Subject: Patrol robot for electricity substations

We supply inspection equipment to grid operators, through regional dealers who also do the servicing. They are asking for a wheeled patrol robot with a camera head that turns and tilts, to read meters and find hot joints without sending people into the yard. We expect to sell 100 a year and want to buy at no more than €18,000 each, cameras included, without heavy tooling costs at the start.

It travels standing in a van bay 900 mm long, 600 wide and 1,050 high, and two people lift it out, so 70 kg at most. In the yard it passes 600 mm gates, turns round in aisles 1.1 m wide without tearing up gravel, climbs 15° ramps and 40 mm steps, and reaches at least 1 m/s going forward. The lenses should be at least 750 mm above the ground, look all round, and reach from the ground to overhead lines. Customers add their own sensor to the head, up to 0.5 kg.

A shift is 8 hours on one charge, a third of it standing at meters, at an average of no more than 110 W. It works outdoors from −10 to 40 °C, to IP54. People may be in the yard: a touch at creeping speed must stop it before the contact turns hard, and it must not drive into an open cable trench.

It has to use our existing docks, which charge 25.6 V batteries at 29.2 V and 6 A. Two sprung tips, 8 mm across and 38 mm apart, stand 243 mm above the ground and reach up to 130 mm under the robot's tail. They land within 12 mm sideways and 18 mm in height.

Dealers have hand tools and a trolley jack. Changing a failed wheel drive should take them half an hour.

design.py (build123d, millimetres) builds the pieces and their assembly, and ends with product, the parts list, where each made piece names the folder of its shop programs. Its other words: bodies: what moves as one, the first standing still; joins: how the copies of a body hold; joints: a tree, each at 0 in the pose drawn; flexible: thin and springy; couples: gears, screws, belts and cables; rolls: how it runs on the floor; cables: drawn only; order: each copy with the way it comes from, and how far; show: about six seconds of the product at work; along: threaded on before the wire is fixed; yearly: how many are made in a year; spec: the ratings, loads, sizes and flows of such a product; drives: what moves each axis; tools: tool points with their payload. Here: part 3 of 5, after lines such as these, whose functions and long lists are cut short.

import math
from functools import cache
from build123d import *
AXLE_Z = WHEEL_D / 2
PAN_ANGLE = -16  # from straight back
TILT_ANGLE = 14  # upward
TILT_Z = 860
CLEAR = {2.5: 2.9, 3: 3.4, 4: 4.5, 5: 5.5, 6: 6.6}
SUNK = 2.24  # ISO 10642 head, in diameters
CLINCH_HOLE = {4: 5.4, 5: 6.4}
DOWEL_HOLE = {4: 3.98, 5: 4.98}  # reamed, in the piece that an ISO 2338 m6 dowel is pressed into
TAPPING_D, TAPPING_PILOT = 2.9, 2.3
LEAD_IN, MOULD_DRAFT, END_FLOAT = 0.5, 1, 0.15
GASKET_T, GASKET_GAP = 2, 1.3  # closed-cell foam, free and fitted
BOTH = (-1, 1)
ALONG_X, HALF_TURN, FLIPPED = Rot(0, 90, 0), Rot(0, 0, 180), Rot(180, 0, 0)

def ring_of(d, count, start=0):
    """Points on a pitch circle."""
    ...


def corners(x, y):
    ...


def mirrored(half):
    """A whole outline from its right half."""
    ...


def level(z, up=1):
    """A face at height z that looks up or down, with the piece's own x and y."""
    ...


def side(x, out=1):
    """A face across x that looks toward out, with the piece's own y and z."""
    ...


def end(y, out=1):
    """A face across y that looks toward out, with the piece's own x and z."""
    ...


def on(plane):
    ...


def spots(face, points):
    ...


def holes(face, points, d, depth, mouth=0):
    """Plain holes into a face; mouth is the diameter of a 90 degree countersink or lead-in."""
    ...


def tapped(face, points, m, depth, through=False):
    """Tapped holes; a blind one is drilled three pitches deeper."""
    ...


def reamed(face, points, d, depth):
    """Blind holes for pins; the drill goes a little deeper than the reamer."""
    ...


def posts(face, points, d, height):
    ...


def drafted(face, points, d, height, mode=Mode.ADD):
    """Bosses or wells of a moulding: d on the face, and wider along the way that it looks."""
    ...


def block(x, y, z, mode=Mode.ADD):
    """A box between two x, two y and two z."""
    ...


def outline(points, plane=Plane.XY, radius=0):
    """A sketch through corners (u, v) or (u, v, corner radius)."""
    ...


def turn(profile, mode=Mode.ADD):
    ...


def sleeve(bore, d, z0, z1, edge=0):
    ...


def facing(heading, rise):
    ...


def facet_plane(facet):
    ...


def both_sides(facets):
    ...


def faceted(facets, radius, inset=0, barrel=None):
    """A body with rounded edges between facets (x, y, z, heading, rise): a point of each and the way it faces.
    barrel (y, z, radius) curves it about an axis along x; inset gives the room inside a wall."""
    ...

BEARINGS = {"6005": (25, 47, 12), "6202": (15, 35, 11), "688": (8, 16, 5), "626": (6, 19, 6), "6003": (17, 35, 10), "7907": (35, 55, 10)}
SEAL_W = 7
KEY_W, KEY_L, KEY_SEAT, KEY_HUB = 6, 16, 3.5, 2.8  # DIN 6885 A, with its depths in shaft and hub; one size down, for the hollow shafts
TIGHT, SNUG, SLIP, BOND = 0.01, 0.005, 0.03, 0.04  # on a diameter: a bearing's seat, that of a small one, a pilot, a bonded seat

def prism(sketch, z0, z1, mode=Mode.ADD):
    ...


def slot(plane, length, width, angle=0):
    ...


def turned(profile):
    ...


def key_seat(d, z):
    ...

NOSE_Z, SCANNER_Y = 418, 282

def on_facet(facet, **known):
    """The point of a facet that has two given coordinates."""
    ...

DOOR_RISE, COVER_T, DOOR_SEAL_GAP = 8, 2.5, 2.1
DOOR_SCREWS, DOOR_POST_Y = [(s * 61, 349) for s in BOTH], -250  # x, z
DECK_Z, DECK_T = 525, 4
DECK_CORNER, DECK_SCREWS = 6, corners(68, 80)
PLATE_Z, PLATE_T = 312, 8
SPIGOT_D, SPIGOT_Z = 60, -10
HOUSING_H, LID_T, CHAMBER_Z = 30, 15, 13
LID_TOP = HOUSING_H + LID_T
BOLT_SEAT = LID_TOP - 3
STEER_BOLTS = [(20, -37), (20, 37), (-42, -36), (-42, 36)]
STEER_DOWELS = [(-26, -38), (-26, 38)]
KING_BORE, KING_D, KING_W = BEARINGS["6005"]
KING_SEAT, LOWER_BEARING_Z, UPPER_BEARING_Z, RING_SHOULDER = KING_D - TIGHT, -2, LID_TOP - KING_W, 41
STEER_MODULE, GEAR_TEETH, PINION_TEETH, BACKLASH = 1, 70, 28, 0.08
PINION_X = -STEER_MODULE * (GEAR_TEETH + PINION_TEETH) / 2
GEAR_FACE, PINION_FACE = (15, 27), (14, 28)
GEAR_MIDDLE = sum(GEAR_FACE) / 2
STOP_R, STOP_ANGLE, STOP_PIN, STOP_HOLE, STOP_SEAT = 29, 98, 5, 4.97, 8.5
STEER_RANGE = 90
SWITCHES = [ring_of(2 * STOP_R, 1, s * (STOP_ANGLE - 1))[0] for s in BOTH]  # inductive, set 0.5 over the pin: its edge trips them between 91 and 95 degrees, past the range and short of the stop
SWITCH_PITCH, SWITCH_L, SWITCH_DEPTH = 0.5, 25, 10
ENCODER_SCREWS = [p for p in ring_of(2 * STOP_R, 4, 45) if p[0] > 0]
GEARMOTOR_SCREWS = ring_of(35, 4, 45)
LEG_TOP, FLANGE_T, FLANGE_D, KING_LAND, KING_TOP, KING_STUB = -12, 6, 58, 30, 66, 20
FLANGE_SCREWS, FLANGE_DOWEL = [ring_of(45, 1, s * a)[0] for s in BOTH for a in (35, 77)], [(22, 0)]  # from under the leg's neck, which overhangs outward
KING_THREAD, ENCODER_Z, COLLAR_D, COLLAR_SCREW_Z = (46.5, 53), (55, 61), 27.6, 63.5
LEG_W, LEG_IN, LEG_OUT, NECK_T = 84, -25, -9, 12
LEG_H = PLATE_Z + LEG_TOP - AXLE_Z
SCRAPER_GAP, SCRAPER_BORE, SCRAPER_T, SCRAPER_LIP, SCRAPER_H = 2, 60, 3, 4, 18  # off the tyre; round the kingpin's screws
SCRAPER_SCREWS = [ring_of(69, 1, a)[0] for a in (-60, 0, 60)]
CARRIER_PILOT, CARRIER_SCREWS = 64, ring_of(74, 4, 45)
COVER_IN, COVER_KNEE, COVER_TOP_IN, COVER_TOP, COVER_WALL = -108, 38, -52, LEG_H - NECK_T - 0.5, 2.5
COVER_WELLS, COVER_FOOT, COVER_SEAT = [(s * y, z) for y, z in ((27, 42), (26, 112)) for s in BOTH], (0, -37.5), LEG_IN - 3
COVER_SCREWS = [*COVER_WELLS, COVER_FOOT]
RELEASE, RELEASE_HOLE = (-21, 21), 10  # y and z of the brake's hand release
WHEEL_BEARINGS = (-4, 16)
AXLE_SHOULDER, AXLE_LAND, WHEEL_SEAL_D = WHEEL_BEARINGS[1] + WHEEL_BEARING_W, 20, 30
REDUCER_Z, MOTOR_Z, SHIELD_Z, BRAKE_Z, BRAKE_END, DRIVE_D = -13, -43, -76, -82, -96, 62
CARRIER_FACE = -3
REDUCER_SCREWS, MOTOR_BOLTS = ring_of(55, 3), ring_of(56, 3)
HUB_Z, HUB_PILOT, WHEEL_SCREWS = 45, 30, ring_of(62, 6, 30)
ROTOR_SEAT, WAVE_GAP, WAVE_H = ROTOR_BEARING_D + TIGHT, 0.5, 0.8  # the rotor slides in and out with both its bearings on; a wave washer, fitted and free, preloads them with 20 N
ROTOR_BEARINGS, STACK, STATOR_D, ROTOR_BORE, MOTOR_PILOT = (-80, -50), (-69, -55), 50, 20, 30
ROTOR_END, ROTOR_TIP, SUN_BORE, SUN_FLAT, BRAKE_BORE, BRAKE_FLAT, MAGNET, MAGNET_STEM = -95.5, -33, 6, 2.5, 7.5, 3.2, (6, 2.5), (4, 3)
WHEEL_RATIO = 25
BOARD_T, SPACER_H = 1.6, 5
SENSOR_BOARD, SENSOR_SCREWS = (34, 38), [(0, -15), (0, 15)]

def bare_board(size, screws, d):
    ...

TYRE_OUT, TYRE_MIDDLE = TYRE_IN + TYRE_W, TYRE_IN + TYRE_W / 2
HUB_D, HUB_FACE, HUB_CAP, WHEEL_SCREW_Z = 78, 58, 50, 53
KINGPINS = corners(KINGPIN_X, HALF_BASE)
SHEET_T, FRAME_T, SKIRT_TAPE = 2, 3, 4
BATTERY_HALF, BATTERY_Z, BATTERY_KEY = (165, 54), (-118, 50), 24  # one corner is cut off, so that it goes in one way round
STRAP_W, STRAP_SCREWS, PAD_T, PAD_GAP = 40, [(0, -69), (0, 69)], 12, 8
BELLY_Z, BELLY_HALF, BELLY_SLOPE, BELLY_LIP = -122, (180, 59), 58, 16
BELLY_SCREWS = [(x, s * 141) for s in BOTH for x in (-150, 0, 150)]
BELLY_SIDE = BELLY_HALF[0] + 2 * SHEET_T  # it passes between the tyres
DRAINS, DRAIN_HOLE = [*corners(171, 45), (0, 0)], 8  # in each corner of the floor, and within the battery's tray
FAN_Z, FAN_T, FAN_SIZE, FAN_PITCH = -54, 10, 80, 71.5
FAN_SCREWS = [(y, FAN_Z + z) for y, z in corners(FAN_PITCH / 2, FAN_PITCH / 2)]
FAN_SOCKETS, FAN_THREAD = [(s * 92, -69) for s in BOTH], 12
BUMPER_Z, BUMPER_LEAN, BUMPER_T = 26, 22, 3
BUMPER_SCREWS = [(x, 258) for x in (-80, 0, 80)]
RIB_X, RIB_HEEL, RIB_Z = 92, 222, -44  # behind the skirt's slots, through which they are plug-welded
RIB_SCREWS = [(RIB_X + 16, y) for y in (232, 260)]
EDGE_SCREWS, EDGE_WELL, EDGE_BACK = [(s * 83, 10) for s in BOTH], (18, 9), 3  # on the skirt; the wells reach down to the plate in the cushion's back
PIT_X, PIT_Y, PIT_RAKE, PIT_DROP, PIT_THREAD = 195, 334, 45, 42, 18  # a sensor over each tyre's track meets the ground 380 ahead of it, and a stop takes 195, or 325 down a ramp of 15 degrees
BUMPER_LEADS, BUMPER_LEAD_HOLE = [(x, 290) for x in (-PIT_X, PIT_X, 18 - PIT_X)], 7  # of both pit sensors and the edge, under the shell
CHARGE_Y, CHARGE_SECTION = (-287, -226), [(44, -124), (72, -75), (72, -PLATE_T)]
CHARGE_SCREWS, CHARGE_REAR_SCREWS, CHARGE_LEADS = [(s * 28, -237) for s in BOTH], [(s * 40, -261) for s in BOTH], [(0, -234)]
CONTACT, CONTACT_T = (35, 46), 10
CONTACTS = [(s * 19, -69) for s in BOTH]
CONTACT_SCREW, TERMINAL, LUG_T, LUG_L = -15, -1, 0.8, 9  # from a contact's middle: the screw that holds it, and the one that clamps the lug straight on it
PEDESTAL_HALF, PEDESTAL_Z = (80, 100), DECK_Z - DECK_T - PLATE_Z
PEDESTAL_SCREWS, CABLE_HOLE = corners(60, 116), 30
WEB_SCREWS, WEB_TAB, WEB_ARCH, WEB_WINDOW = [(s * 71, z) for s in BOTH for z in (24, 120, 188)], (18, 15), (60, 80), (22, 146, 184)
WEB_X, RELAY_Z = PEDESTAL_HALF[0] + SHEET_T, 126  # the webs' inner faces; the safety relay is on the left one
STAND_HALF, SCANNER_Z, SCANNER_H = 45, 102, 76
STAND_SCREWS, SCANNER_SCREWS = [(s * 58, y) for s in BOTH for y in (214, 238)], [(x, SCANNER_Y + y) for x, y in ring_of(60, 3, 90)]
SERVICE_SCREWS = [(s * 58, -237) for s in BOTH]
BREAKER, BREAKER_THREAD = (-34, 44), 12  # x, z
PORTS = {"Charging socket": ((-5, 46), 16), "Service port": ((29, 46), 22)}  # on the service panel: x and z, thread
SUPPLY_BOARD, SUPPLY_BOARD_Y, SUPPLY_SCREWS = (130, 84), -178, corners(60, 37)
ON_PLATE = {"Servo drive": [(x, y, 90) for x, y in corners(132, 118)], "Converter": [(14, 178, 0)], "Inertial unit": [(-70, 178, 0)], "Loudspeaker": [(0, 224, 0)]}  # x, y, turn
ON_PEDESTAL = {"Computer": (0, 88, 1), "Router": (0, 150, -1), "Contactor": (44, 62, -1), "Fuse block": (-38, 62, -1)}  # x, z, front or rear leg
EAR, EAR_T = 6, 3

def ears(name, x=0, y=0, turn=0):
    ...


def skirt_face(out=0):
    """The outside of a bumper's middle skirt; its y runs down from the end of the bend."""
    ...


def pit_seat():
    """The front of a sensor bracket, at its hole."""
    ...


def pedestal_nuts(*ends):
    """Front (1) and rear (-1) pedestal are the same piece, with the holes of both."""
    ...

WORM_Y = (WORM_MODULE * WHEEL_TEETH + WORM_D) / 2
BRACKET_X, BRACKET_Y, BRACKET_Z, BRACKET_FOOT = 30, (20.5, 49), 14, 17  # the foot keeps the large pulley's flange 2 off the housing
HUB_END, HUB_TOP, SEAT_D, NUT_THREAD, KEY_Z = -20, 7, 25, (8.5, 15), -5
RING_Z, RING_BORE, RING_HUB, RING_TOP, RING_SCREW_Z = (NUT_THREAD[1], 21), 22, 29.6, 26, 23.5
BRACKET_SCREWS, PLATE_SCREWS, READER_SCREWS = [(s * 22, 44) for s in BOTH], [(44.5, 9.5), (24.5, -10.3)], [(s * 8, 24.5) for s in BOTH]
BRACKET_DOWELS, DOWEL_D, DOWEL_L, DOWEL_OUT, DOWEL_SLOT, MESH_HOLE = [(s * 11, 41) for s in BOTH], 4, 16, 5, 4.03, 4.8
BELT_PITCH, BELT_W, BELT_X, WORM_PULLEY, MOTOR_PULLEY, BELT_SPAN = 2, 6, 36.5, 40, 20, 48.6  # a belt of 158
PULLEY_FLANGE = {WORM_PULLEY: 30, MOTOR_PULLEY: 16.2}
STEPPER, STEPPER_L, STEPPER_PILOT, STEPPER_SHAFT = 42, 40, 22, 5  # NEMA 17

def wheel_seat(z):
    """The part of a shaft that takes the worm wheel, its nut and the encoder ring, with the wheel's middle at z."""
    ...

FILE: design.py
def make_stepper():
    with BuildPart() as motor:
        with BuildSketch() as section:
            Rectangle(STEPPER, STEPPER)
            chamfer(section.vertices(), 4)
        extrude(amount=-STEPPER_L)
        posts(level(0), [(0, 0)], STEPPER_PILOT, 2)
        holes(level(2), [(0, 0)], STEPPER_SHAFT + 0.3, STEPPER_L - 2)
        holes(level(0), corners(15.5, 15.5), 3, 4.5)
    return motor.part


def make_stepper_shaft():
    return turned(sleeve(0, STEPPER_SHAFT - SLIP, 4.2 - STEPPER_L, 20, 0.3))


def pitch_d(count):
    return count * BELT_PITCH / math.pi


def make_pulley(count, bore):
    """A toothed pulley with two flanges and a hub; z = 0 is the belt's near edge."""
    d, rim, hub = pitch_d(count) - 0.52, PULLEY_FLANGE[count], 16
    with BuildPart() as pulley:
        turn([(bore, -1.3), (rim, -1.3), (rim, -0.4), (d, -0.4), (d, BELT_W + 0.4), (rim, BELT_W + 0.4), (rim, BELT_W + 1.3), (hub, BELT_W + 1.3), (hub, BELT_W + 7.5, 0.3), (bore, BELT_W + 7.5)])
        with Locations((0, 0, BELT_W / 2)), PolarLocations(d / 2, count):
            Box(1.5, 1.1, BELT_W + 0.8, mode=Mode.SUBTRACT)
        holes(side(hub / 2), [(0, BELT_W + 4.4)], 3, hub / 2)
    return pulley.part


def make_belt():
    def loop(grow):
        big, small = (pitch_d(n) / 2 - 0.26 + grow for n in (WORM_PULLEY, MOTOR_PULLEY))
        a = math.asin((big - small) / BELT_SPAN)
        with BuildSketch(Plane((BELT_X, WORM_Y, 0), (0, 1, 0), (1, 0, 0))) as sketch:
            Circle(big)
            with Locations((0, BELT_SPAN)):
                Circle(small)
            Polygon(*mirrored([(big * math.cos(a), big * math.sin(a)), (small * math.cos(a), BELT_SPAN + small * math.sin(a))]), align=None)
        return sketch.sketch

    with BuildPart() as belt:
        extrude(loop(0.7), BELT_W)
        extrude(loop(0), BELT_W, mode=Mode.SUBTRACT)
    return belt.part


def make_encoder_ring():
    with BuildPart() as ring:
        turn([(RING_BORE, RING_Z[0], 0.3), (38, RING_Z[0], 0.3), (38, RING_Z[1], 0.3), (RING_HUB, RING_Z[1]), (RING_HUB, RING_TOP, 0.3), (RING_BORE, RING_TOP, 0.3)])
        holes(side(RING_HUB / 2), [(0, RING_SCREW_Z)], 3, RING_HUB / 2)
    return ring.part


def make_encoder_reader():
    with BuildPart() as reader:
        block((-12, 12), (19.6, 29), (BRACKET_Z, BRACKET_Z + 4.5))
        block((-5, 5), (19.6, 29), (BRACKET_Z, RING_Z[1]))
        holes(level(BRACKET_Z + 4.5), READER_SCREWS, CLEAR[2.5], 4.5)
    return reader.part


# ---------------------------------------------------------------- pan body; origin on the pan axis at the top of the mast, the head looks toward -y
BASE_D, BASE_TOP_D, BASE_H = 164, 136, 22
BASE_SCREWS, BASE_RECESS = ring_of(140, 4), 9.5
MAST_H, MAST_D, MAST_WALL, MAST_RING = 190, 100, 3, 8  # it keeps the lenses over 750 when they look straight down
SPINDLE_FLANGE, SPINDLE_Z, SPINDLE_LAND, SPINDLE_SCREWS = 68, 16, 40, ring_of(56, 4, 45)
SLIP_RING_D, SLIP_RING_L, SLIP_RING_SCREWS = 22, 26, ring_of(33, 3)
PAN_BASE = [(45, BASE_RECESS), (124, BASE_RECESS, 1), (124, 0), (BASE_D, 0, 0.5), (BASE_D, 4), (BASE_D - 6, 12), (BASE_TOP_D + 8, BASE_H - 2.5), (BASE_TOP_D - 4, BASE_H), (SPINDLE_FLANGE, BASE_H, LEAD_IN), (SPINDLE_FLANGE, SPINDLE_Z), (45, SPINDLE_Z)]
PAN_BORE, PAN_BEARING_D, PAN_BEARING_W = BEARINGS["7907"]
BODY_HALF, BODY_DEPTH, BODY_Z, BODY_EDGE, FLOOR_Z = 77, 50, (37, 217), 8, 62
PAN_BEARINGS = (39, 39 + PAN_BEARING_W)  # a matched pair, back to back: the lock nut preloads it, and its lines of load meet the axis 31 apart
SPINDLE_BORE, NECK_GAP = 13, 0.2  # the slip ring's plug passes; the neck stands off the housing, and clamps the outer rings
PAN_WHEEL_Z, TILT_H, WALL_X = FLOOR_Z + BRACKET_FOOT, TILT_Z - DECK_Z - MAST_H, 66
SPINDLE = [(SLIP_RING_D + 1, SPINDLE_Z, LEAD_IN), (SPINDLE_FLANGE - 0.15, SPINDLE_Z, LEAD_IN), (SPINDLE_FLANGE - 0.15, BASE_H, 0.3), (SPINDLE_LAND, BASE_H), (SPINDLE_LAND, PAN_BEARINGS[0], LEAD_IN), (PAN_BORE + TIGHT, PAN_BEARINGS[0]),
           (PAN_BORE + TIGHT, PAN_WHEEL_Z + HUB_END - 0.5, LEAD_IN), (SEAT_D, PAN_WHEEL_Z + HUB_END - 0.5), *wheel_seat(PAN_WHEEL_Z), (RING_BORE - SLIP, PAN_WHEEL_Z + RING_TOP, LEAD_IN), (SPINDLE_BORE, PAN_WHEEL_Z + RING_TOP, 1),
           (SPINDLE_BORE, SPINDLE_Z + 35), (SLIP_RING_D + 1, SPINDLE_Z + 35)]
NECK_D, NECK_Z, NECK_SCREWS, PAN_SEAL_D = 80, BASE_H + 2, ring_of(67, 4, 45), 52
PAN_NECK = [(PAN_SEAL_D, NECK_Z, LEAD_IN), (NECK_D, NECK_Z, LEAD_IN), (NECK_D, BODY_Z[0] - NECK_GAP), (PAN_BEARING_D - SLIP, BODY_Z[0] - NECK_GAP), (PAN_BEARING_D - SLIP, PAN_BEARINGS[0], 0.3), (49, PAN_BEARINGS[0]), (49, NECK_Z + SEAL_W), (PAN_SEAL_D, NECK_Z + SEAL_W)]
TUNNEL = mirrored([(42, FLOOR_Z), (42, 42, 7), (62, 42, 7), (62, FLOOR_Z - 1, 2), (72, FLOOR_Z + 6, 7), (72, 104, 7), (WALL_X, 112, 7), (WALL_X, 212, 7)])
TILT_BRACKET_SCREWS, TILT_BRACKET_DOWELS = ([(x, TILT_H + y) for x, y in points] for points in (BRACKET_SCREWS, BRACKET_DOWELS))
TILT_BRACKET_SEAT = WALL_X + 5
PAN_COVER_SCREWS = [(s * 71, z) for z in (53, 192) for s in BOTH]
PAN_COVER = both_sides([(BODY_HALF, -BODY_DEPTH, 0, -MOULD_DRAFT, 0), (0, -BODY_DEPTH, BODY_Z[0], -90, MOULD_DRAFT - 90), (0, -BODY_DEPTH, BODY_Z[1], -90, 90 - MOULD_DRAFT), (0, 0, 0, 90, 0),
                        (0, -55, BODY_Z[1], -90, 28), (0, -80, 115, -90, 10), (0, -80, 115, -90, -5)])
PAN_COVER_PAD = both_sides([(50, -80, 0, -8, 0), (0, -80, 73, -90, -82), (0, -80, 122, -90, 82), (0, -82, 73, -90, 2), (0, -60, 0, 90, 0)])
PAN_BOARD, PAN_BOARD_Y, PAN_BOARD_Z, PAN_BOARD_SCREWS = (104, 66), -66, 102, corners(40, 21)
TILT_BORE, TILT_BEARING_D, TILT_BEARING_W = BEARINGS["6003"]
CAP_X, CAP_PILOT, CAP_FLANGE, CAP_END, TILT_SEAL_D, CAP_SCREWS = 72, 54, 82, 91, 30, ring_of(63, 4, 45)
TILT_RANGE, TILT_STOP, TILT_STOP_R, TILT_STOP_SEAT, TILT_GROOVE, CAP_NOSE = 90, 91, 21, 6.5, 4, 54  # a pin in each cap ends in a groove of its arm
TILT_CAP = [(TILT_BEARING_D - TIGHT, CAP_X, LEAD_IN), (CAP_PILOT - SLIP, CAP_X, LEAD_IN), (CAP_PILOT - SLIP, BODY_HALF), (72, BODY_HALF), (72, CAP_FLANGE, LEAD_IN), (CAP_NOSE, CAP_FLANGE), (CAP_NOSE, CAP_END, 1), (TILT_SEAL_D, CAP_END, LEAD_IN),
            (TILT_SEAL_D, CAP_X + TILT_BEARING_W), (TILT_BEARING_D - TIGHT, CAP_X + TILT_BEARING_W)]
TILT_WHEEL_X, SHAFT_END, SHAFT_FLAT, SHAFT_BORE = BRACKET_FOOT - WALL_X, 103, 7.5, 9
CABLE_SLOT = (50, 24, 8)  # middle, length, width
TILT_SHAFT = [(0, -SHAFT_END), (TILT_BORE - SLIP, -SHAFT_END, LEAD_IN), (TILT_BORE - SLIP, -CAP_FLANGE), (TILT_BORE + TIGHT, -CAP_FLANGE), (TILT_BORE + TIGHT, -CAP_X), (RING_BORE, -CAP_X), (RING_BORE, 1 - CAP_X), (30, 1 - CAP_X),
              (30, TILT_WHEEL_X + HUB_END), (SEAT_D, TILT_WHEEL_X + HUB_END), *wheel_seat(TILT_WHEEL_X), (RING_BORE - SLIP, CAP_X - END_FLOAT, LEAD_IN), (TILT_BORE + TIGHT, CAP_X - END_FLOAT), (TILT_BORE + TIGHT, CAP_FLANGE), (TILT_BORE - SLIP, CAP_FLANGE),
              (TILT_BORE - SLIP, SHAFT_END, LEAD_IN), (SHAFT_BORE, SHAFT_END, 1.5), (SHAFT_BORE, 36), (0, 36)]


def make_mast():
    """A tube welded between two rings, which are faced and drilled afterwards; z = 0 is the deck."""
    bore, top = MAST_D - 2 * MAST_WALL, MAST_H - MAST_RING
    with BuildPart() as mast:
        turn([(bore, 0), (BASE_D, 0, 0.5), (BASE_D, MAST_RING, 0.5), (MAST_D, MAST_RING), (MAST_D, top), (BASE_D, top, 0.5), (BASE_D, MAST_H, 0.5), (bore, MAST_H)])
        tapped(level(0, -1), BASE_SCREWS, 5, MAST_RING, through=True)
        holes(level(MAST_H), BASE_SCREWS, CLEAR[5], MAST_RING)
    return mast.part


def make_pan_base():
    with BuildPart() as base:
        turn(PAN_BASE)
        tapped(level(0, -1), BASE_SCREWS, 5, 10)
        holes(level(SPINDLE_Z), SPINDLE_SCREWS, CLEAR[4], SPINDLE_Z)
    return base.part


def make_spindle():
    with BuildPart() as spindle:
        turn(SPINDLE)
        key_seat(SEAT_D, PAN_WHEEL_Z + KEY_Z)
        tapped(level(BASE_H), SPINDLE_SCREWS, 4, BASE_H - SPINDLE_Z, through=True)
        tapped(level(SPINDLE_Z, -1), SLIP_RING_SCREWS, 3, 7)
    return spindle.part


def make_slip_ring():
    with BuildPart() as ring:
        turn([(0, SPINDLE_Z - 2.5), (44, SPINDLE_Z - 2.5), (44, SPINDLE_Z), (SLIP_RING_D, SPINDLE_Z), (SLIP_RING_D, SPINDLE_Z + SLIP_RING_L, 0.5), (8, SPINDLE_Z + SLIP_RING_L), (8, SPINDLE_Z + SLIP_RING_L + 6), (0, SPINDLE_Z + SLIP_RING_L + 6)])
        holes(level(SPINDLE_Z), SLIP_RING_SCREWS, CLEAR[3], 2.5)
    return ring.part


def make_pan_neck():
    with BuildPart() as neck:
        turn(PAN_NECK)
        holes(level(NECK_Z, -1), NECK_SCREWS, CLEAR[4], BODY_Z[0] - NECK_Z, SUNK * 4)
    return neck.part


def make_pan_housing():
    low, high = BODY_Z
    with BuildPart() as housing:
        extrude(outline(mirrored([(BODY_HALF, low), (BODY_HALF, high)]), Plane.XZ, BODY_EDGE), BODY_DEPTH, both=True)
        extrude(outline(TUNNEL, Plane.XZ), BODY_DEPTH, both=True, mode=Mode.SUBTRACT)
        holes(level(low, -1), [(0, 0)], PAN_BEARING_D, PAN_BEARINGS[1] + PAN_BEARING_W - low, PAN_BEARING_D + 2 * LEAD_IN)
        holes(level(low, -1), [(0, 0)], 49, FLOOR_Z - low)
        tapped(level(low, -1), NECK_SCREWS, 4, 10)
        holes(level(low, -1), BRACKET_SCREWS, MESH_HOLE, FLOOR_Z - low)
        holes(level(low, -1), BRACKET_SCREWS, 8, 12)
        holes(level(low, -1), BRACKET_DOWELS, DOWEL_HOLE[DOWEL_D], FLOOR_Z - low)
        holes(side(-BODY_HALF, -1), TILT_BRACKET_DOWELS, DOWEL_HOLE[DOWEL_D], BODY_HALF - WALL_X)
        holes(side(-BODY_HALF, -1), TILT_BRACKET_SCREWS, MESH_HOLE, BODY_HALF - WALL_X)
        holes(side(-BODY_HALF, -1), TILT_BRACKET_SCREWS, 8, BODY_HALF - TILT_BRACKET_SEAT)
        for s in BOTH:
            holes(side(s * BODY_HALF, s), [(0, TILT_H)], CAP_PILOT, BODY_HALF - WALL_X, CAP_PILOT + 2 * LEAD_IN)
            tapped(side(s * BODY_HALF, s), [(y, TILT_H + z) for y, z in CAP_SCREWS], 3, BODY_HALF - WALL_X, through=True)
            tapped(end(s * BODY_DEPTH, s), PAN_COVER_SCREWS, 3, 8)
    return housing.part


def pan_cover_form(inset):
    with BuildPart() as form:
        add(faceted(PAN_COVER, BODY_EDGE, inset))
        add(faceted(PAN_COVER_PAD, 3, inset))
        drafted(end(-BODY_DEPTH - 3 + 1.2 * inset, -1), PAN_COVER_SCREWS, 6.5 + 1.5 * inset, 40, Mode.SUBTRACT)
        split(bisect_by=Plane.XZ.offset(BODY_DEPTH))
    return form.part


def make_pan_cover():
    board = [(x, PAN_BOARD_Z + z) for x, z in PAN_BOARD_SCREWS]
    with BuildPart() as cover:
        add(pan_cover_form(0))
        with BuildPart(mode=Mode.SUBTRACT):
            add(pan_cover_form(COVER_T))
            drafted(end(PAN_BOARD_Y, -1), board, 6, 20, Mode.SUBTRACT)
        posts(end(-BODY_DEPTH), PAN_COVER_SCREWS, 6, GASKET_GAP)  # stops that set the gasket's squeeze
        holes(end(GASKET_GAP - BODY_DEPTH), PAN_COVER_SCREWS, CLEAR[3], 3 + GASKET_GAP)
        holes(end(PAN_BOARD_Y), board[:2], TAPPING_PILOT, 13)
        holes(end(PAN_BOARD_Y), board[2:], TAPPING_PILOT, 10)
    return cover.part


def make_pan_gasket():
    face, (low, high), width = Plane.XZ.offset(BODY_DEPTH), BODY_Z, 4
    rim = lambda inset: outline(mirrored([(BODY_HALF - inset, low + inset), (BODY_HALF - inset, high - inset)]), face, BODY_EDGE - inset)
    with BuildPart() as gasket:
        extrude(rim(0.2), GASKET_T)
        extrude(rim(width), GASKET_T, mode=Mode.SUBTRACT)
        posts(end(-BODY_DEPTH, -1), PAN_COVER_SCREWS, 10, GASKET_T)
        holes(end(-BODY_DEPTH), PAN_COVER_SCREWS, 6.5, GASKET_T)
    return gasket.part


def make_pan_board():
    return bare_board(PAN_BOARD, PAN_BOARD_SCREWS, 3.2)


def make_tilt_cap():
    with BuildPart() as cap:
        turn(TILT_CAP)
        holes(level(CAP_FLANGE), CAP_SCREWS, CLEAR[3], CAP_FLANGE - BODY_HALF)
        reamed(level(CAP_END), [(-TILT_STOP_R, 0)], STOP_HOLE, TILT_STOP_SEAT + 0.5)
    return cap.part


def make_bung():
    """Closes a hole round the head's cable."""
    return turned(sleeve(3.9, SHAFT_BORE + 0.6, 0, 6, 0.5))

def make_tilt_shaft():
    """Along z, its key and its flats toward +x."""
    with BuildPart() as shaft:
        turn(TILT_SHAFT)
        key_seat(SEAT_D, TILT_WHEEL_X + KEY_Z)
        for s in BOTH:
            block((SHAFT_FLAT, TILT_BORE), (-TILT_BORE, TILT_BORE), (s * (ARM_IN - 0.3), s * SHAFT_END), Mode.SUBTRACT)
        extrude(slot(Plane((0, 0, CABLE_SLOT[0]), (1, 0, 0), (0, -1, 0)), *CABLE_SLOT[1:], 90), RING_BORE, mode=Mode.SUBTRACT)  # the head's cable comes out here, on the side away from the belts
    return shaft.part


# ---------------------------------------------------------------- yoke and head; origin on the tilt axis, level
ARM_IN, ARM_OUT, ARM_COVER_T, HEAD_Z, YOKE_T, ARM_HUB = 93, 111, 6, 105, 10, 30
ARM_TIP = (0, -84, ARM_HUB)
ARM = [ARM_TIP, (68, 92, 10), (61, HEAD_Z, 4), (-61, HEAD_Z, 4), (-68, 92, 10)]
ARM_COVER = [ARM_TIP, (68, 92, 10), (56, 132, 6), (-60, 110, 6), (-68, 92, 10)]
ARM_POCKET = [(0, -66, 23), (59, 89, 7), (-59, 89, 7)]
ARM_SCREW, YOKE_SCREWS = [(0, 49)], [(s * 45, HEAD_Z - YOKE_T / 2) for s in BOTH]
YOKE_DOWELS, DOWEL_SEAT = [(s * 32, HEAD_Z - YOKE_T / 2) for s in BOTH], 6
CLAMP_SCREWS, CLAMP_SEAT, CLAMP_COUNTERBORE, CLAMP_GAP = [((ARM_IN + SHAFT_END) / 2, s * 13.5) for s in BOTH], -SHAFT_FLAT - 11, 7.5, 0.3  # an arm's tip is a cap that its screws draw onto the shaft's flat
CABLE_WAY = (97, 18)  # x, y of the hole in the head's floor
YOKE_HALF, SLED_SCREWS, SLED_Z = 60, corners(82, 34), 127
HEAD_WALL, HEAD_EDGE = 2.5, 9
HEAD_SEAM, HEAD_TOP, HEAD_NOSE = (0, 0, 181, 90, 82), (0, 0, 211, 90, 80), (0, -170, HEAD_Z, -90, 0)
HEAD_SIDE, HEAD_BACK = (112, 0, 181), (0, 131, 162.6)  # on the seam
TUB = both_sides([(0, 0, HEAD_Z, 0, -90), (*HEAD_SIDE, 0, -2.5), (*HEAD_BACK, 90, -MOULD_DRAFT), (0, 0, 260, 0, 90), HEAD_NOSE])
LID = both_sides([HEAD_TOP, (*HEAD_SIDE, 0.5, MOULD_DRAFT), (*HEAD_BACK, 90, 4), (0, 0, HEAD_Z, 0, -90), HEAD_NOSE])
FACE = Plane((0, -112, 170), (1, 0, 0), facing(-90, -13))
BEZEL, BEZEL_DEPTH, BEZEL_WALL, BEZEL_LIP, FACE_T = [(111.5, HEAD_Z - 2.8), (115.6, 196), (115.2, 235.2)], 26, 2.8, 5, 3
WINDOWS, WINDOW_D, GLASS_T = [(s * 49, -8) for s in BOTH], 52, 2
SPOT, SPOT_D, MICROPHONE, MICROPHONE_D = (0, 17), 27, (0, -45), 6
EXTRA_HOLE, EXTRA_D, EXTRA_NUTS = (0, -20), 25, [(x, y) for x in (-14, 14) for y in (-60, -20)]  # for a customer's sensor, between the cameras
LID_SCREWS, BEZEL_SCREWS, LID_SCREW_Z = [(s * 96, 116) for s in BOTH], [(s * 70, -80) for s in BOTH], 163
CAMERA_SCREWS, SERVER_Y = [(x, y) for x, _ in WINDOWS for y in (-60, -20)], 70
BREATHER, BREATHER_HOLE = (96, 161), 4  # y and z, under the seam
LENS_Z = FACE.from_local_coords(WINDOWS[0]).Z


def make_arm():
    outer, split_z, play = Plane.YZ.offset(ARM_OUT), CLAMP_GAP - SHAFT_FLAT, 0.5
    sweep = TILT_STOP - math.degrees(play / TILT_STOP_R)
    with BuildPart() as arm:
        extrude(outline(ARM, outer), ARM_IN - ARM_OUT)
        extrude(outline(ARM_POCKET, outer), SHAFT_END - ARM_OUT, mode=Mode.SUBTRACT)
        posts(side(SHAFT_END), ARM_SCREW, 12, ARM_OUT - SHAFT_END)
        extrude(slot(outer.shift_origin((ARM_OUT, CABLE_WAY[1], HEAD_Z)), 96, 14, 90), CABLE_WAY[0] - 2 - ARM_OUT, mode=Mode.SUBTRACT)
        holes(side(ARM_IN, -1), [(0, 0)], TILT_BORE, SHAFT_END - ARM_IN, TILT_BORE + 2 * LEAD_IN)
        split(bisect_by=Plane.XY.offset(split_z))
        with BuildSketch(Plane.YZ.offset(ARM_IN)):
            SlotArc(Edge.make_circle(TILT_STOP_R, start_angle=90 - sweep, end_angle=90 + sweep), STOP_PIN + 2 * play)
        extrude(amount=TILT_GROOVE, mode=Mode.SUBTRACT)
        tapped(side(ARM_OUT), ARM_SCREW, 4, 10)
        holes(side(ARM_OUT), YOKE_SCREWS, CLEAR[4], ARM_OUT - ARM_IN)
        holes(side(ARM_OUT), YOKE_SCREWS, 7.5, 8)
        holes(side(ARM_OUT), YOKE_DOWELS, 4.02, ARM_OUT - ARM_IN)
        tapped(level(split_z, -1), CLAMP_SCREWS, 4, 10)
    return arm.part


def make_arm_clamp():
    with BuildPart() as clamp:
        extrude(outline(ARM, Plane.YZ.offset(ARM_OUT)), ARM_IN - ARM_OUT)
        split(bisect_by=Plane.XY.offset(-SHAFT_FLAT), keep=Keep.BOTTOM)
        holes(level(-SHAFT_FLAT), CLAMP_SCREWS, CLEAR[4], ARM_HUB)
        holes(level(CLAMP_SEAT), CLAMP_SCREWS, CLAMP_COUNTERBORE, ARM_HUB)
    return clamp.part


def make_right_arm_cover():
    with BuildPart() as cover:
        extrude(outline(ARM_COVER, Plane.YZ.offset(ARM_OUT)), ARM_COVER_T)
        fillet(cover.faces().sort_by(Axis.X)[-1].edges(), 3.5)
        extrude(outline(ARM_POCKET, Plane.YZ.offset(ARM_OUT)), ARM_COVER_T - HEAD_WALL, mode=Mode.SUBTRACT)
        posts(side(ARM_OUT), ARM_SCREW, 12, ARM_COVER_T - 1)
        posts(side(ARM_OUT, -1), YOKE_SCREWS, 7, 3)  # pegs that keep it from turning
        holes(side(ARM_OUT + ARM_COVER_T), ARM_SCREW, CLEAR[4], ARM_COVER_T, SUNK * 4)
    return cover.part


def make_left_arm_cover():
    with BuildPart() as cover:
        add(mirror(make_right_arm_cover(), Plane.YZ, mode=Mode.PRIVATE))
    return cover.part


def make_yoke_plate():
    low = HEAD_Z - YOKE_T
    with BuildPart() as yoke:
        block((-ARM_IN, ARM_IN), (-YOKE_HALF, YOKE_HALF), (low, HEAD_Z))
        for pocket in ([(-60, -53), (60, -53), (0, -5)], [(-60, 53), (60, 53), (0, 5)], [(-72, -55), (-72, 55), (-6, 0)], [(72, -55), (72, 55), (6, 0)]):
            extrude(outline(pocket, Plane.XY.offset(low), 5), YOKE_T - 3, mode=Mode.SUBTRACT)
        tapped(level(HEAD_Z), SLED_SCREWS, 4, YOKE_T, through=True)
        for s in BOTH:
            tapped(side(s * ARM_IN, s), YOKE_SCREWS, 4, 12)
            reamed(side(s * ARM_IN, s), YOKE_DOWELS, DOWEL_HOLE[4], DOWEL_SEAT + 0.5)
    return yoke.part


def tub_form(inset):
    with BuildPart() as form:
        add(faceted(TUB, HEAD_EDGE, inset))
        split(bisect_by=facet_plane(HEAD_SEAM), keep=Keep.BOTTOM)
        split(bisect_by=FACE.offset(-BEZEL_LIP - FACE_T), keep=Keep.BOTTOM)
    return form.part


def tub_wells():
    drafted(level(LID_SCREW_Z - 3, -1), LID_SCREWS, 7, LID_SCREW_Z, Mode.SUBTRACT)


def moulded_tub():
    with BuildPart() as tub:
        add(tub_form(0))
        with BuildPart(mode=Mode.SUBTRACT):
            add(tub_form(HEAD_WALL / 2))  # a rebate for the lid
            split(bisect_by=facet_plane(HEAD_SEAM).offset(-2.2))
            add(tub_form(HEAD_WALL))
            for z, points, d in ((SLED_Z, SLED_SCREWS, 10), (LID_SCREW_Z, LID_SCREWS, 10.5), (HEAD_Z + 13, BEZEL_SCREWS, 6)):
                drafted(level(z, -1), points, d, z - HEAD_Z, Mode.SUBTRACT)
        tub_wells()
        drafted(level(HEAD_Z), SLED_SCREWS, CLEAR[4], SLED_Z - HEAD_Z, Mode.SUBTRACT)
        holes(level(LID_SCREW_Z), LID_SCREWS, CLEAR[3], 3)
        holes(level(HEAD_Z + 13), BEZEL_SCREWS, TAPPING_PILOT, 13)
        holes(level(HEAD_Z, -1), [CABLE_WAY], SHAFT_BORE, 6)
    return tub.part


def breather_places():
    return [Plane(on_facet(flank, y=BREATHER[0], z=BREATHER[1]), z_dir=facing(*flank[3:])).location for flank in both_sides([TUB[1]])]


def make_head_tub():
    with BuildPart() as tub:
        add(moulded_tub())
        with Locations(*breather_places()):
            Cylinder(BREATHER_HOLE / 2, 3 * HEAD_WALL, mode=Mode.SUBTRACT)
    return tub.part


def make_breather():
    """It lets the sealed head breathe through a membrane."""
    return turned([(2, -HEAD_WALL - 1), (BREATHER_HOLE + 0.3, -HEAD_WALL - 1, 0.5), (BREATHER_HOLE + 0.3, 0), (6.5, 0), (6.5, 1.2, 0.6), (0, 1.2), (0, 0.6), (2, 0.6)])


def make_head_lid():
    seam = facet_plane(HEAD_SEAM)
    with BuildPart() as lid:
        add(faceted(LID, HEAD_EDGE))
        split(bisect_by=seam)
        with BuildPart():  # a tongue that enters the tub
            add(tub_form(HEAD_WALL / 2 + 0.15))
            split(bisect_by=seam.offset(-2))
        add(faceted(LID, HEAD_EDGE, HEAD_WALL + 0.2), mode=Mode.SUBTRACT)
        split(bisect_by=FACE.offset(-BEZEL_LIP - FACE_T), keep=Keep.BOTTOM)
        height = on_facet(HEAD_TOP, x=0, y=LID_SCREWS[0][1]).Z - LID_SCREW_Z
        drafted(level(LID_SCREW_Z), LID_SCREWS, 6, height - 1.5)
        holes(level(LID_SCREW_Z, -1), LID_SCREWS, TAPPING_PILOT, height - HEAD_WALL - 1)
    return lid.part


def bezel_outline(inset, top_inset):
    return mirrored([(x - inset, z - s * top_inset) for s, (x, z) in zip((-1, 0, 1), BEZEL)])


def face_outline(inset):
    """The bezel's outline, on the face."""
    return mirrored([(x - inset, (z - FACE.origin.Z) / FACE.y_dir.Z - s * inset) for s, (x, z) in zip(BOTH, BEZEL[::2])])


def make_bezel():
    with BuildPart() as bezel:
        extrude(outline(bezel_outline(0, 0), Plane.XZ.offset(50), HEAD_EDGE + BEZEL_WALL), 100)
        split(bisect_by=FACE, keep=Keep.BOTTOM)
        chamfer(bezel.faces().sort_by(Axis.Y)[0].edges(), 2)
        split(bisect_by=FACE.offset(-BEZEL_DEPTH))
        with BuildPart(mode=Mode.SUBTRACT):
            extrude(outline(bezel_outline(BEZEL_WALL - 0.25, BEZEL_WALL), Plane.XZ.offset(50), HEAD_EDGE - 0.3), 100)
            split(bisect_by=FACE.offset(-BEZEL_LIP), keep=Keep.BOTTOM)
        extrude(outline(face_outline(11), FACE.offset(-BEZEL_LIP - 0.5), 6), BEZEL_LIP + 1, taper=-25, mode=Mode.SUBTRACT)
        holes(level(HEAD_Z), BEZEL_SCREWS, CLEAR[3], BEZEL_WALL)
    return bezel.part


def make_face_plate():
    """In the face's own plane; z = 0 is its back."""
    with BuildPart() as plate:
        extrude(outline(face_outline(6), radius=7), FACE_T)
        for points, d in ((WINDOWS, WINDOW_D), ([SPOT], SPOT_D)):
            holes(level(0, -1), points, d, FACE_T)
            holes(level(0, -1), points, d + 4.2, GLASS_T)
        holes(level(0, -1), [MICROPHONE], MICROPHONE_D + 0.1, FACE_T)
        holes(level(0, -1), [EXTRA_HOLE], EXTRA_D, FACE_T)
    return plate.part


def make_window():
    return turned(sleeve(0, WINDOW_D + 4, 0, GLASS_T))


def make_spot_lamp():
    return turned([(0, -22), (22, -22), (SPOT_D + 4, -4), (SPOT_D + 4, GLASS_T), (SPOT_D - 1, GLASS_T), (SPOT_D - 5, FACE_T + 1), (0, FACE_T + 1.5)])


def make_microphone():
    return turned([(0, -5), (9, -5), (9, 0), (MICROPHONE_D, 0), (MICROPHONE_D, FACE_T + 0.5, 0.4), (0, FACE_T + 0.5)])


def make_sensor_plug():
    """Shuts the face plate's opening until a customer's sensor looks through it."""
    return turned([(0, -FACE_T - 0.5), (EXTRA_D + 0.4, -FACE_T - 0.5, 0.4), (EXTRA_D + 0.4, 0), (EXTRA_D + 3, 0), (EXTRA_D + 3, 1, 0.6), (0, 1)])


def make_sled():
    with BuildPart() as sled:
        prism(outline(mirrored([(78, -78), (89, -56), (89, 56), (66, 98)]), radius=5), SLED_Z, SLED_Z + FRAME_T)
        top = level(SLED_Z + FRAME_T)
        holes(top, SLED_SCREWS, CLEAR[4], FRAME_T)
        holes(top, CAMERA_SCREWS, CLEAR[3], FRAME_T)
        holes(top, ears("Video server", 0, SERVER_Y) + EXTRA_NUTS, CLINCH_HOLE[4], FRAME_T)
    return sled.part


def make_camera(width, back, lens):
    """A camera block on the sled, behind the middle of its window."""
    top, front = SLED_Z + FRAME_T, -72
    with BuildPart() as camera:
        extrude(outline(mirrored([(width / 2, top), (width / 2, LENS_Z + width / 2)]), Plane.XZ.offset(-back), 3), back - front)
        posts(end(front, -1), [(0, LENS_Z)], lens, 22)
        holes(end(front - 22, -1), [(0, LENS_Z)], lens - 6, 3)
        holes(level(top, -1), [(0, y) for _, y in CAMERA_SCREWS[:2]], 3, 7)
    return camera.part


# ---------------------------------------------------------------- where each copy stands, on which body, and how it gets there
UP, DOWN, RIGHT, LEFT, AHEAD, ASTERN = (0, 0, 1), (0, 0, -1), (1, 0, 0), (-1, 0, 0), (0, 1, 0), (0, -1, 0)
WORLD, PLATE, DECK_TOP = Location(), Pos(0, 0, PLATE_Z), Pos(0, 0, DECK_Z)
MAST_TOP = DECK_TOP * Pos(0, 0, MAST_H)
PAN = MAST_TOP * Rot(0, 0, PAN_ANGLE)
TILT = PAN * Pos(0, 0, TILT_H) * Rot(-TILT_ANGLE, 0, 0)
CORNERS = {name: Pos(x, y) * Rot(0, 0, 180 * (x < 0)) for name, (x, y) in zip(("rear left", "rear right", "front left", "front right"), KINGPINS)}
WORM_DRIVES = {"pan": PAN * Pos(0, 0, PAN_WHEEL_Z), "tilt": PAN * Plane((TILT_WHEEL_X, 0, TILT_H), AHEAD, RIGHT).location}
WORM_WHEELS = {"pan": MAST_TOP * Pos(0, 0, PAN_WHEEL_Z), "tilt": TILT * Pos(TILT_WHEEL_X, 0, 0) * ALONG_X}
# Screws that the weather reaches are of A2. All screws, set screws, adjusters and lock nuts but the terminal screws and the tapping screws in plastic take thread locker, which also seals their holes; it isn't listed among the joins
# Sealant isn't drawn: it lies in the head's seam, under the screws of its lid and bezel, the bezel's collar, the pan base, the mast, the spindle, the neck, the tilt caps, the vent hoods and the kingpins' flanges, between bumpers and base plate, and in the bumpers' bend reliefs
# Worms and their wheels are packed with synthetic worm-gear grease, and the steering gears with lithium grease
# Gaskets and pads are drawn at their free thickness, lip seals at the size of their shafts
PLACES, BODIES, JOINS, ORDER, JOINTS, COUPLES, DRIVES, CABLES = {}, {"chassis": []}, [], [], [], [], [], []


def point(frame, *local):
    return [round(v, 3) for v in (frame * Pos(*local)).position]


def way(frame, local):
    return [round(v, 5) for v in (frame * Pos(*local)).position - frame.position]


def place(name, body, frame, locations=(WORLD,)):
    """Sets copies of a piece in a frame, and gives their names."""
    row = PLACES.setdefault(name, [])
    names = [f"{name}-{len(row) + k + 1}" for k in range(len(locations))]
    row += [frame * at for at in locations]
    BODIES.setdefault(body, []).extend(names)
    return names


def join(how, names, other):
    JOINS.extend([name, other[0], how] for name in names)
    return names


def at_z(z):
    return [Pos(0, 0, z)]


class Bench:
    """Steps of assembly, with directions in one frame."""

    def __init__(self, frame, name=None):
        self.frame, self.name, self.steps = frame, name, [] if name else ORDER

    def put(self, names, come=UP, travel=60, path=None, frame=None, swing=None):
        frame = frame or self.frame
        how = {"path": [way(frame, move) for move in path]} if path else {"from": way(frame, come), "travel": travel}
        if swing:
            how["turn"] = {"at": point(frame, *swing[:2], 0), "axis": way(frame, UP), "angle": swing[2]}
        self.steps.append({"put": names, **(how if self.steps else {})})
        return names

    def add(self, name, body, come=UP, travel=60, at=(WORLD,), frame=None, **words):
        return self.put(place(name, body, frame or self.frame, at), come, travel, frame=frame, **words)

    def screws(self, name, body, at, travel=30, frame=None, after=None):
        """Screws and nuts that come along their own axis; after: the move that brings them there."""
        names = place(name, body, frame or self.frame, at)
        ways = [way((frame or self.frame) * spot, UP) for spot in at]
        for come in sorted({tuple(w) for w in ways}):
            self.put([n for n, w in zip(names, ways) if tuple(w) == come], come, travel, after and [[travel * v for v in come], after], WORLD)
        return names

    def bearing(self, name, outer, inner, at, come=UP, travel=60, frame=None, path=None):
        return self.put(place(f"{name} outer ring", outer, frame or self.frame, at) + place(f"{name} inner ring", inner, frame or self.frame, at), come, travel, path, frame)

    def take(self, other, come=UP, travel=100, **words):
        self.steps.append({"group": other.name, "steps": other.steps})
        self.put([f"@{other.name}"], come, travel, **words)

    def panel_part(self, name, nut, at, wall, frame=None):
        self.screws(name, "chassis", at, 50, frame)
        self.screws(nut, "chassis", [spot * Pos(0, 0, -wall) * FLIPPED for spot in at], 30, frame)


def seat_bearings(bearings, housing, shaft):
    for outer, inner in bearings:
        join("press", [outer], housing)
        join("press", [inner], shaft)


def hinge(name, on_body, moves, frame, axis=UP, **words):
    JOINTS.append({"name": name, "type": "hinge", "on": on_body, "moves": moves, "at": point(frame, 0, 0, 0), "axis": way(frame, axis), **words})


def build_corner(floor, name, corner):
    """A steering unit and a leg with its wheel drive, each built and tried on the bench and held by four screws; and the wheel."""
    leg, wheel, rotor, pinion = (f"{name} {part}" for part in ("leg", "wheel", "rotor", "pinion"))
    steer, upright = corner * PLATE, corner * Pos(0, 0, AXLE_Z)
    drive, motor = upright * ALONG_X, steer * Pos(PINION_X, 0, 0)
    meshed = motor * Rot(0, 0, 180 / PINION_TEETH)

    bench = Bench(drive, f"{name} leg unit")
    casing = bench.add("Leg", leg, frame=upright)
    bench.add("Scraper", leg, RIGHT, frame=upright)
    bench.screws("Scraper screw", leg, spots(level(LEG_H - NECK_T - SCRAPER_T, -1), SCRAPER_SCREWS), 20, upright)
    carrier = bench.add("Bearing carrier", leg)
    bench.screws("Carrier screw", leg, spots(level(CARRIER_FACE), CARRIER_SCREWS))
    join("press", bench.add("Axle seal", leg, at=[Pos(0, 0, AXLE_SHOULDER + 0.5 + SEAL_W) * FLIPPED]), carrier)
    outboard = bench.bearing("Wheel bearing", leg, wheel, at_z(WHEEL_BEARINGS[1]), DOWN)
    bench.add("Outer spacer", leg, DOWN)
    bench.add("Inner spacer", wheel, DOWN)
    inboard = bench.bearing("Wheel bearing", leg, wheel, at_z(WHEEL_BEARINGS[0]), DOWN)
    axle = bench.add("Axle", wheel, UP, 80)
    seat_bearings([outboard, inboard], carrier, axle)
    bench.add("Axle nut", wheel, DOWN, 40, [Pos(0, 0, WHEEL_BEARINGS[0]) * FLIPPED])
    # The axle's hexagon and the rotor's flat slide in with anti-fretting paste: without their screws, motor and reducer pull off, and the axle nut lies open
    reducer = bench.put(place("Reducer", leg, drive) + place("Reducer output", wheel, drive) + place("Reducer sun", rotor, drive), DOWN)
    bench.screws("Reducer screw", leg, spots(level(CARRIER_FACE), REDUCER_SCREWS), 70)
    can = bench.add("Motor housing", leg, DOWN)
    stator = join("glue", bench.add("Stator", leg, DOWN), can)
    runner = Bench(drive, f"{name} rotor unit")
    shaft = runner.add("Rotor shaft", rotor)
    magnets = join("glue", runner.add("Rotor", rotor, DOWN), shaft)
    for z, come in zip(ROTOR_BEARINGS, (DOWN, UP)):
        join("press", runner.bearing("Rotor bearing", leg, rotor, at_z(z), come, 30)[1:], shaft)
    bench.take(runner, DOWN)
    bench.add("Wave washer", leg, DOWN, 30, at_z(ROTOR_BEARINGS[0] - WAVE_GAP))
    bench.add("End shield", leg, DOWN)
    bench.put(place("Brake", leg, drive) + place("Brake disc", rotor, drive), DOWN)
    bench.screws("Motor bolt", leg, spots(level(BRAKE_Z - 3, -1), MOTOR_BOLTS), 60)
    join("glue", bench.add("Encoder magnet", rotor, DOWN, 20, at_z(ROTOR_END)), shaft)
    bench.screws("Encoder board spacer", leg, spots(level(BRAKE_END, -1), SENSOR_SCREWS))
    bench.add("Encoder board", leg, DOWN, 30, at_z(BRAKE_END - SPACER_H - BOARD_T))
    bench.screws("Encoder board screw", leg, spots(level(BRAKE_END - SPACER_H - BOARD_T, -1), SENSOR_SCREWS))
    join("glue", bench.add("Leg gasket", leg, LEFT, 100, frame=upright), casing)
    cover = bench.add("Leg cover", leg, LEFT, 100, [Pos(-GASKET_GAP, 0)], upright)
    join("press", bench.screws("Release plug", leg, [side(COVER_IN - GASKET_GAP, -1)(*RELEASE)], 20, upright), cover)
    bench.screws("Leg cover screw", leg, spots(side(COVER_SEAT - GASKET_GAP, -1), COVER_SCREWS), 100, upright)
    join("press", bench.add("Kingpin dowel", leg, at=spots(level(LEG_TOP - NECK_T), FLANGE_DOWEL), frame=steer), casing)

    box = Bench(steer, f"{name} steering unit")
    housing = box.add("Steering housing", "chassis")
    lower = box.bearing("Kingpin bearing", "chassis", leg, at_z(LOWER_BEARING_Z), DOWN)
    join("press", box.add("Kingpin seal", "chassis", DOWN, at=at_z(SPIGOT_Z + 0.5)), housing)
    join("press", box.add("Housing dowel", "chassis", at=spots(level(HOUSING_H - 8), STEER_DOWELS)), housing)
    kingpin = box.add("Kingpin", leg, DOWN, 90)  # pressed in while a sleeve backs the inner ring
    seat_bearings([lower], housing, kingpin)
    join("press", box.add("Key", leg, at=[Pos(KING_BORE / 2 - KEY_SEAT, 0, GEAR_MIDDLE)], path=[(5, 0, 0), (0, 0, 70)]), kingpin)
    anvil = Bench(steer, f"{name} pinned gear")  # the gear lies on its face while the pin is pressed
    gear = anvil.add("Steering gear", leg)
    join("press", anvil.add("Stop pin", leg, at=[Pos(STOP_R, 0, GEAR_FACE[1] - STOP_SEAT)]), gear)
    box.take(anvil, UP, 70)
    top = Bench(steer, f"{name} steering lid")
    lid = top.add("Steering lid", "chassis")
    join("press", top.bearing("Kingpin bearing", "chassis", leg, at_z(UPPER_BEARING_Z))[:1], lid)
    gearmotor = top.put(place("Gearmotor", "chassis", motor) + place("Gearmotor shaft", pinion, meshed))
    top.screws("Gearmotor screw", "chassis", spots(level(HOUSING_H, -1), GEARMOTOR_SCREWS), frame=motor)
    small = join("glue", top.add("Steering pinion", pinion, DOWN, frame=meshed), gearmotor[1:])  # retaining compound; the key carries the torque
    top.screws("Limit switch", "chassis", spots(level(LID_TOP - SWITCH_DEPTH), SWITCHES))
    box.take(top)
    over_the_top = [(0, 0, 22), (90, 0, 0)]
    box.add("Lock nut", leg, at=at_z(LID_TOP), path=over_the_top)
    box.put(place("Steering encoder", "chassis", steer) + place("Steering encoder ring", leg, steer), path=over_the_top)
    box.screws("Encoder set screw", leg, [side((KING_STUB - SLIP) / 2 + 4)(0, COLLAR_SCREW_Z)], 15)
    box.screws("Steering encoder screw", "chassis", spots(level(LID_TOP + 3), ENCODER_SCREWS))
    floor.take(box)
    floor.screws("Steering bolt", "chassis", spots(level(BOLT_SEAT), STEER_BOLTS), 110, steer)
    floor.take(bench, DOWN)
    floor.screws("Kingpin screw", leg, spots(level(LEG_H - NECK_T, -1), FLANGE_SCREWS), 25, upright)

    press = Bench(drive, f"{name} wheel unit")
    rim = press.add("Wheel", wheel)
    tyre = join("glue", press.add("Tyre", wheel, DOWN), rim)
    floor.take(press, UP, 80, frame=drive)
    floor.screws("Wheel screw", wheel, spots(level(WHEEL_SCREW_Z), WHEEL_SCREWS), frame=drive)

    hinge(f"{name} steer", "chassis", leg, steer, range=[-STEER_RANGE, STEER_RANGE])
    hinge(f"{name} steering motor", "chassis", pinion, motor)
    outward = math.copysign(1, corner.position.X)
    hinge(f"{name} drive", leg, wheel, drive * Pos(0, 0, TYRE_MIDDLE), (0, 0, -outward))
    hinge(f"{name} drive motor", leg, rotor, drive * Pos(0, 0, STACK[0]), (0, 0, -outward))
    COUPLES.append({"follows": f"{name} steering motor", "drive": f"{name} steer", "ratio": -GEAR_TEETH / PINION_TEETH, "between": small + gear})
    COUPLES.append({"follows": f"{name} drive motor", "drive": f"{name} drive", "ratio": WHEEL_RATIO, "between": [reducer[2], reducer[1]], "unit": True})
    DRIVES.append({"joint": f"{name} steer", "by": gearmotor, "rated": 5, "peak": 10, "speed": 120})  # 0.125 N m x 20 x 2.5, 85 %
    DRIVES.append({"joint": f"{name} drive", "by": stator + magnets, "rated": 10, "peak": 24, "speed": 480, "brake": True})
    return [f"{name} drive", *tyre]


def build_belly(floor):
    pan = Bench(PLATE, "belly")
    belly = pan.add("Belly", "chassis")
    join("weld", pan.add("Battery tray", "chassis", UP, 130), belly)  # spot welds
    join("snap", pan.screws("Drain valve", "chassis", spots(level(BELLY_Z, -1), DRAINS)), belly)
    for turned_by in (WORLD, HALF_TURN):  # the right fan blows out; the left one, drawn alike, is fitted face about and draws in
        frame = PLATE * turned_by
        join("glue", pan.add("Air baffle", "chassis", UP, 110, frame=frame), belly)
        pan.add("Vent hood", "chassis", RIGHT, frame=frame)
        pan.add("Fan", "chassis", UP, 100, frame=frame)
        pan.screws("Fan screw", "chassis", spots(side(BELLY_SIDE - SHEET_T - FAN_T, -1), FAN_SCREWS), frame=frame)
        pan.add("Fan filter", "chassis", DOWN, 100, frame=frame)
    join("glue", floor.add("Belly gasket", "chassis", DOWN), ["Base plate-1"])
    floor.panel_part("Fan socket", f"M{FAN_THREAD} panel nut", spots(level(-PLATE_T, -1), FAN_SOCKETS), PLATE_T)
    floor.take(pan, DOWN)
    floor.screws("Belly screw", "chassis", spots(level(-PLATE_T - SHEET_T, -1), BELLY_SCREWS))


def build_bumper(floor, name, hand, frame):
    bench = Bench(frame, name.lower())
    bumper = bench.add(name, "chassis")
    join("press", bench.screws("M4 clinch nut", "chassis", [at * FLIPPED for at in spots(on(skirt_face(-BUMPER_T)), EDGE_SCREWS)], 12, after=way(frame, (0, -30, -70))), bumper)
    for s, rib in zip(BOTH, ("Left bumper rib", "Right bumper rib")):  # TIG stitches
        join("weld", bench.add(rib, "chassis", DOWN, 80, swing=(s * RIB_X, 321, -60 * s)), bumper)
    sides = [Pos(s * PIT_X, 0) for s in BOTH]
    for s, at in zip(BOTH, sides):
        join("weld", bench.add("Sensor bracket", "chassis", at=[at], path=[(-25 * s, -10, 0), (0, 0, -70)]), bumper)
    join("glue", bench.add("Safety edge", "chassis", AHEAD), bumper)
    bench.screws("Edge screw", "chassis", spots(on(skirt_face(EDGE_BACK)), EDGE_SCREWS), 45)
    join("press", bench.screws("Bumper grommet", "chassis", spots(level(BUMPER_Z), [(hand * x, y) for x, y in BUMPER_LEADS])), bumper)
    for s, at in zip(BOTH, sides):
        seat = frame * at * pit_seat()
        bench.add("Pit sensor", "chassis", at=[at * pit_seat()], path=[tuple(facing(90, -PIT_RAKE) * 20), (-25 * s, 0, -50)])
        bench.add(f"M{PIT_THREAD} panel nut", "chassis", at=[Pos(0, 0, -SHEET_T) * FLIPPED], frame=seat, path=[(0, 0, -17), (-45 * s, 0, 0), (0, 60, 60)])
    floor.take(bench, AHEAD, 70, frame=frame)
    floor.screws("Bumper screw", "chassis", spots(level(BUMPER_T), BUMPER_SCREWS) + spots(level(-PLATE_T - BUMPER_T, -1), [(s * x, y) for s in BOTH for x, y in RIB_SCREWS]), frame=frame)


def build_chassis(floor):
    floor.add("Base plate", "chassis")
    build_belly(floor)
    build_bumper(floor, "Front bumper", 1, PLATE)
    build_bumper(floor, "Rear bumper", -1, PLATE * HALF_TURN)
    floor.add("Service panel", "chassis")
    floor.screws("Service panel screw", "chassis", spots(level(SHEET_T), SERVICE_SCREWS))
    join("press", floor.screws("Cable grommet", "chassis", spots(level(SHEET_T), CHARGE_LEADS)), ["Base plate-1"])
    dock, back = Bench(PLATE, "charging"), CHARGE_Y[0] + CONTACT_T - 1
    dock.add("Charge box", "chassis")
    dock.screws("Charging contact", "chassis", spots(end(back, -1), CONTACTS))
    dock.screws("Contact screw", "chassis", spots(end(back + 3), [(x, z + CONTACT_SCREW) for x, z in CONTACTS]), 70)
    terminals = [(x, z + TERMINAL) for x, z in CONTACTS]
    for x, z in terminals:
        dock.add("Contact lug", "chassis", at=[end(back)(x, z)], path=[(0, 25, 0), (-x / 2, 0, 0), (0, 0, 80)])
    dock.screws("Terminal washer", "chassis", spots(end(back + LUG_T), terminals), 20)
    dock.screws("Terminal screw", "chassis", spots(end(back + LUG_T + 0.6), terminals), 70)
    floor.take(dock, DOWN)
    floor.screws("Charge box screw", "chassis", spots(level(SHEET_T), CHARGE_SCREWS) + spots(level(BUMPER_T), CHARGE_REAR_SCREWS))
    join("press", floor.screws("M4 clinch nut", "chassis", spots(end(DOOR_POST_Y + SHEET_T), [(x, z - PLATE_Z) for x, z in DOOR_SCREWS])), ["Service panel-1"])
    floor.panel_part("Breaker", f"M{BREAKER_THREAD} panel nut", [end(DOOR_POST_Y + SHEET_T)(*BREAKER)], SHEET_T)
    for name, (spot, thread) in PORTS.items():
        floor.panel_part(name, f"M{thread} panel nut", [end(DOOR_POST_Y, -1)(*spot)], SHEET_T)


def build_pedestal(floor):
    """A closed box of two legs and two webs."""
    box, y = Bench(PLATE, "pedestal"), PEDESTAL_HALF[1]
    for name, s, turned_by in (("front", 1, WORLD), ("rear", -1, HALF_TURN)):
        rack = Bench(PLATE * turned_by, f"{name} pedestal")
        pedestal = rack.add("Pedestal", "chassis")
        join("press", rack.screws("M5 clinch nut", "chassis", spots(level(PEDESTAL_Z - FRAME_T, -1), DECK_SCREWS[2:])), pedestal)
        join("press", rack.screws("M4 clinch nut", "chassis", spots(end(y - FRAME_T, -1), pedestal_nuts(s) + WEB_SCREWS)), pedestal)
        box.take(rack, LEFT, 170)
        if s > 0:
            box.add("Pedestal web", "chassis", RIGHT)
    left = Bench(PLATE * HALF_TURN, "left web")
    web = left.add("Pedestal web", "chassis")
    join("press", left.screws("M4 clinch nut", "chassis", spots(side(WEB_X, -1), ears("Safety relay", 0, RELAY_Z))), web)
    left.add("Safety relay", "chassis", RIGHT, at=[side(WEB_X + SHEET_T)(0, RELAY_Z) * Rot(0, 0, -90)])
    left.screws("Rack screw", "chassis", spots(side(WEB_X + SHEET_T + EAR_T), ears("Safety relay", 0, RELAY_Z)))
    box.take(left, LEFT)
    box.screws("Web screw", "chassis", [at for s in BOTH for at in spots(end(s * (y + SHEET_T), s), WEB_SCREWS)])
    floor.take(box)
    floor.screws("Pedestal screw", "chassis", spots(level(FRAME_T), PEDESTAL_SCREWS))

def build_electrics(floor):
    # To change the battery: unplug it behind the left panel, turn the wheels crosswise with their hubs facing each other, lower the belly on a trolley jack, unplug the fans, and draw it out sideways
    floor.add("Battery", "chassis", UP, 200)
    clamp = Bench(PLATE, "battery clamp")
    strap = clamp.add("Battery strap", "chassis")
    join("glue", clamp.add("Battery pad", "chassis", DOWN, 80, at_z(BATTERY_Z[1] + PAD_GAP - PAD_T)), strap)
    floor.take(clamp)
    floor.screws("Strap screw", "chassis", spots(level(SHEET_T), STRAP_SCREWS))
    for name, places in ON_PLATE.items():
        floor.add(name, "chassis", at=[Pos(x, y) * Rot(0, 0, turn) for x, y, turn in places])
        floor.screws("Unit screw", "chassis", spots(level(EAR_T), [p for at in places for p in ears(name, *at)]))
    board = PLATE * Pos(0, SUPPLY_BOARD_Y)
    floor.screws("Supply board spacer", "chassis", spots(level(0), SUPPLY_SCREWS), frame=board)
    floor.add("Supply board", "chassis", at=at_z(SPACER_H), frame=board, path=[(0, 0, 10), (0, 20, 0), (0, 0, 80)])
    floor.screws("Supply board screw", "chassis", spots(level(SPACER_H + BOARD_T), SUPPLY_SCREWS), frame=board)
    build_pedestal(floor)
    for name, (x, z, s) in ON_PEDESTAL.items():
        floor.screws(name, "chassis", [end(s * PEDESTAL_HALF[1], s)(x, z)], 20)
        floor.screws("Rack screw", "chassis", spots(end(s * (PEDESTAL_HALF[1] + EAR_T), s), ears(name, x, z)), 60, after=(0, 0, 200))
    mast = Bench(PLATE, "scanner")
    mast.add("Scanner stand", "chassis")
    puck = [Pos(0, SCANNER_Y, SCANNER_Z)]
    mast.put(place("Scanner", "chassis", PLATE, puck) + place("Scanner window", "chassis", PLATE, puck))
    mast.screws("Scanner screw", "chassis", spots(level(SCANNER_Z - SHEET_T, -1), SCANNER_SCREWS))
    floor.take(mast)
    floor.screws("Stand screw", "chassis", spots(level(SHEET_T), STAND_SCREWS))
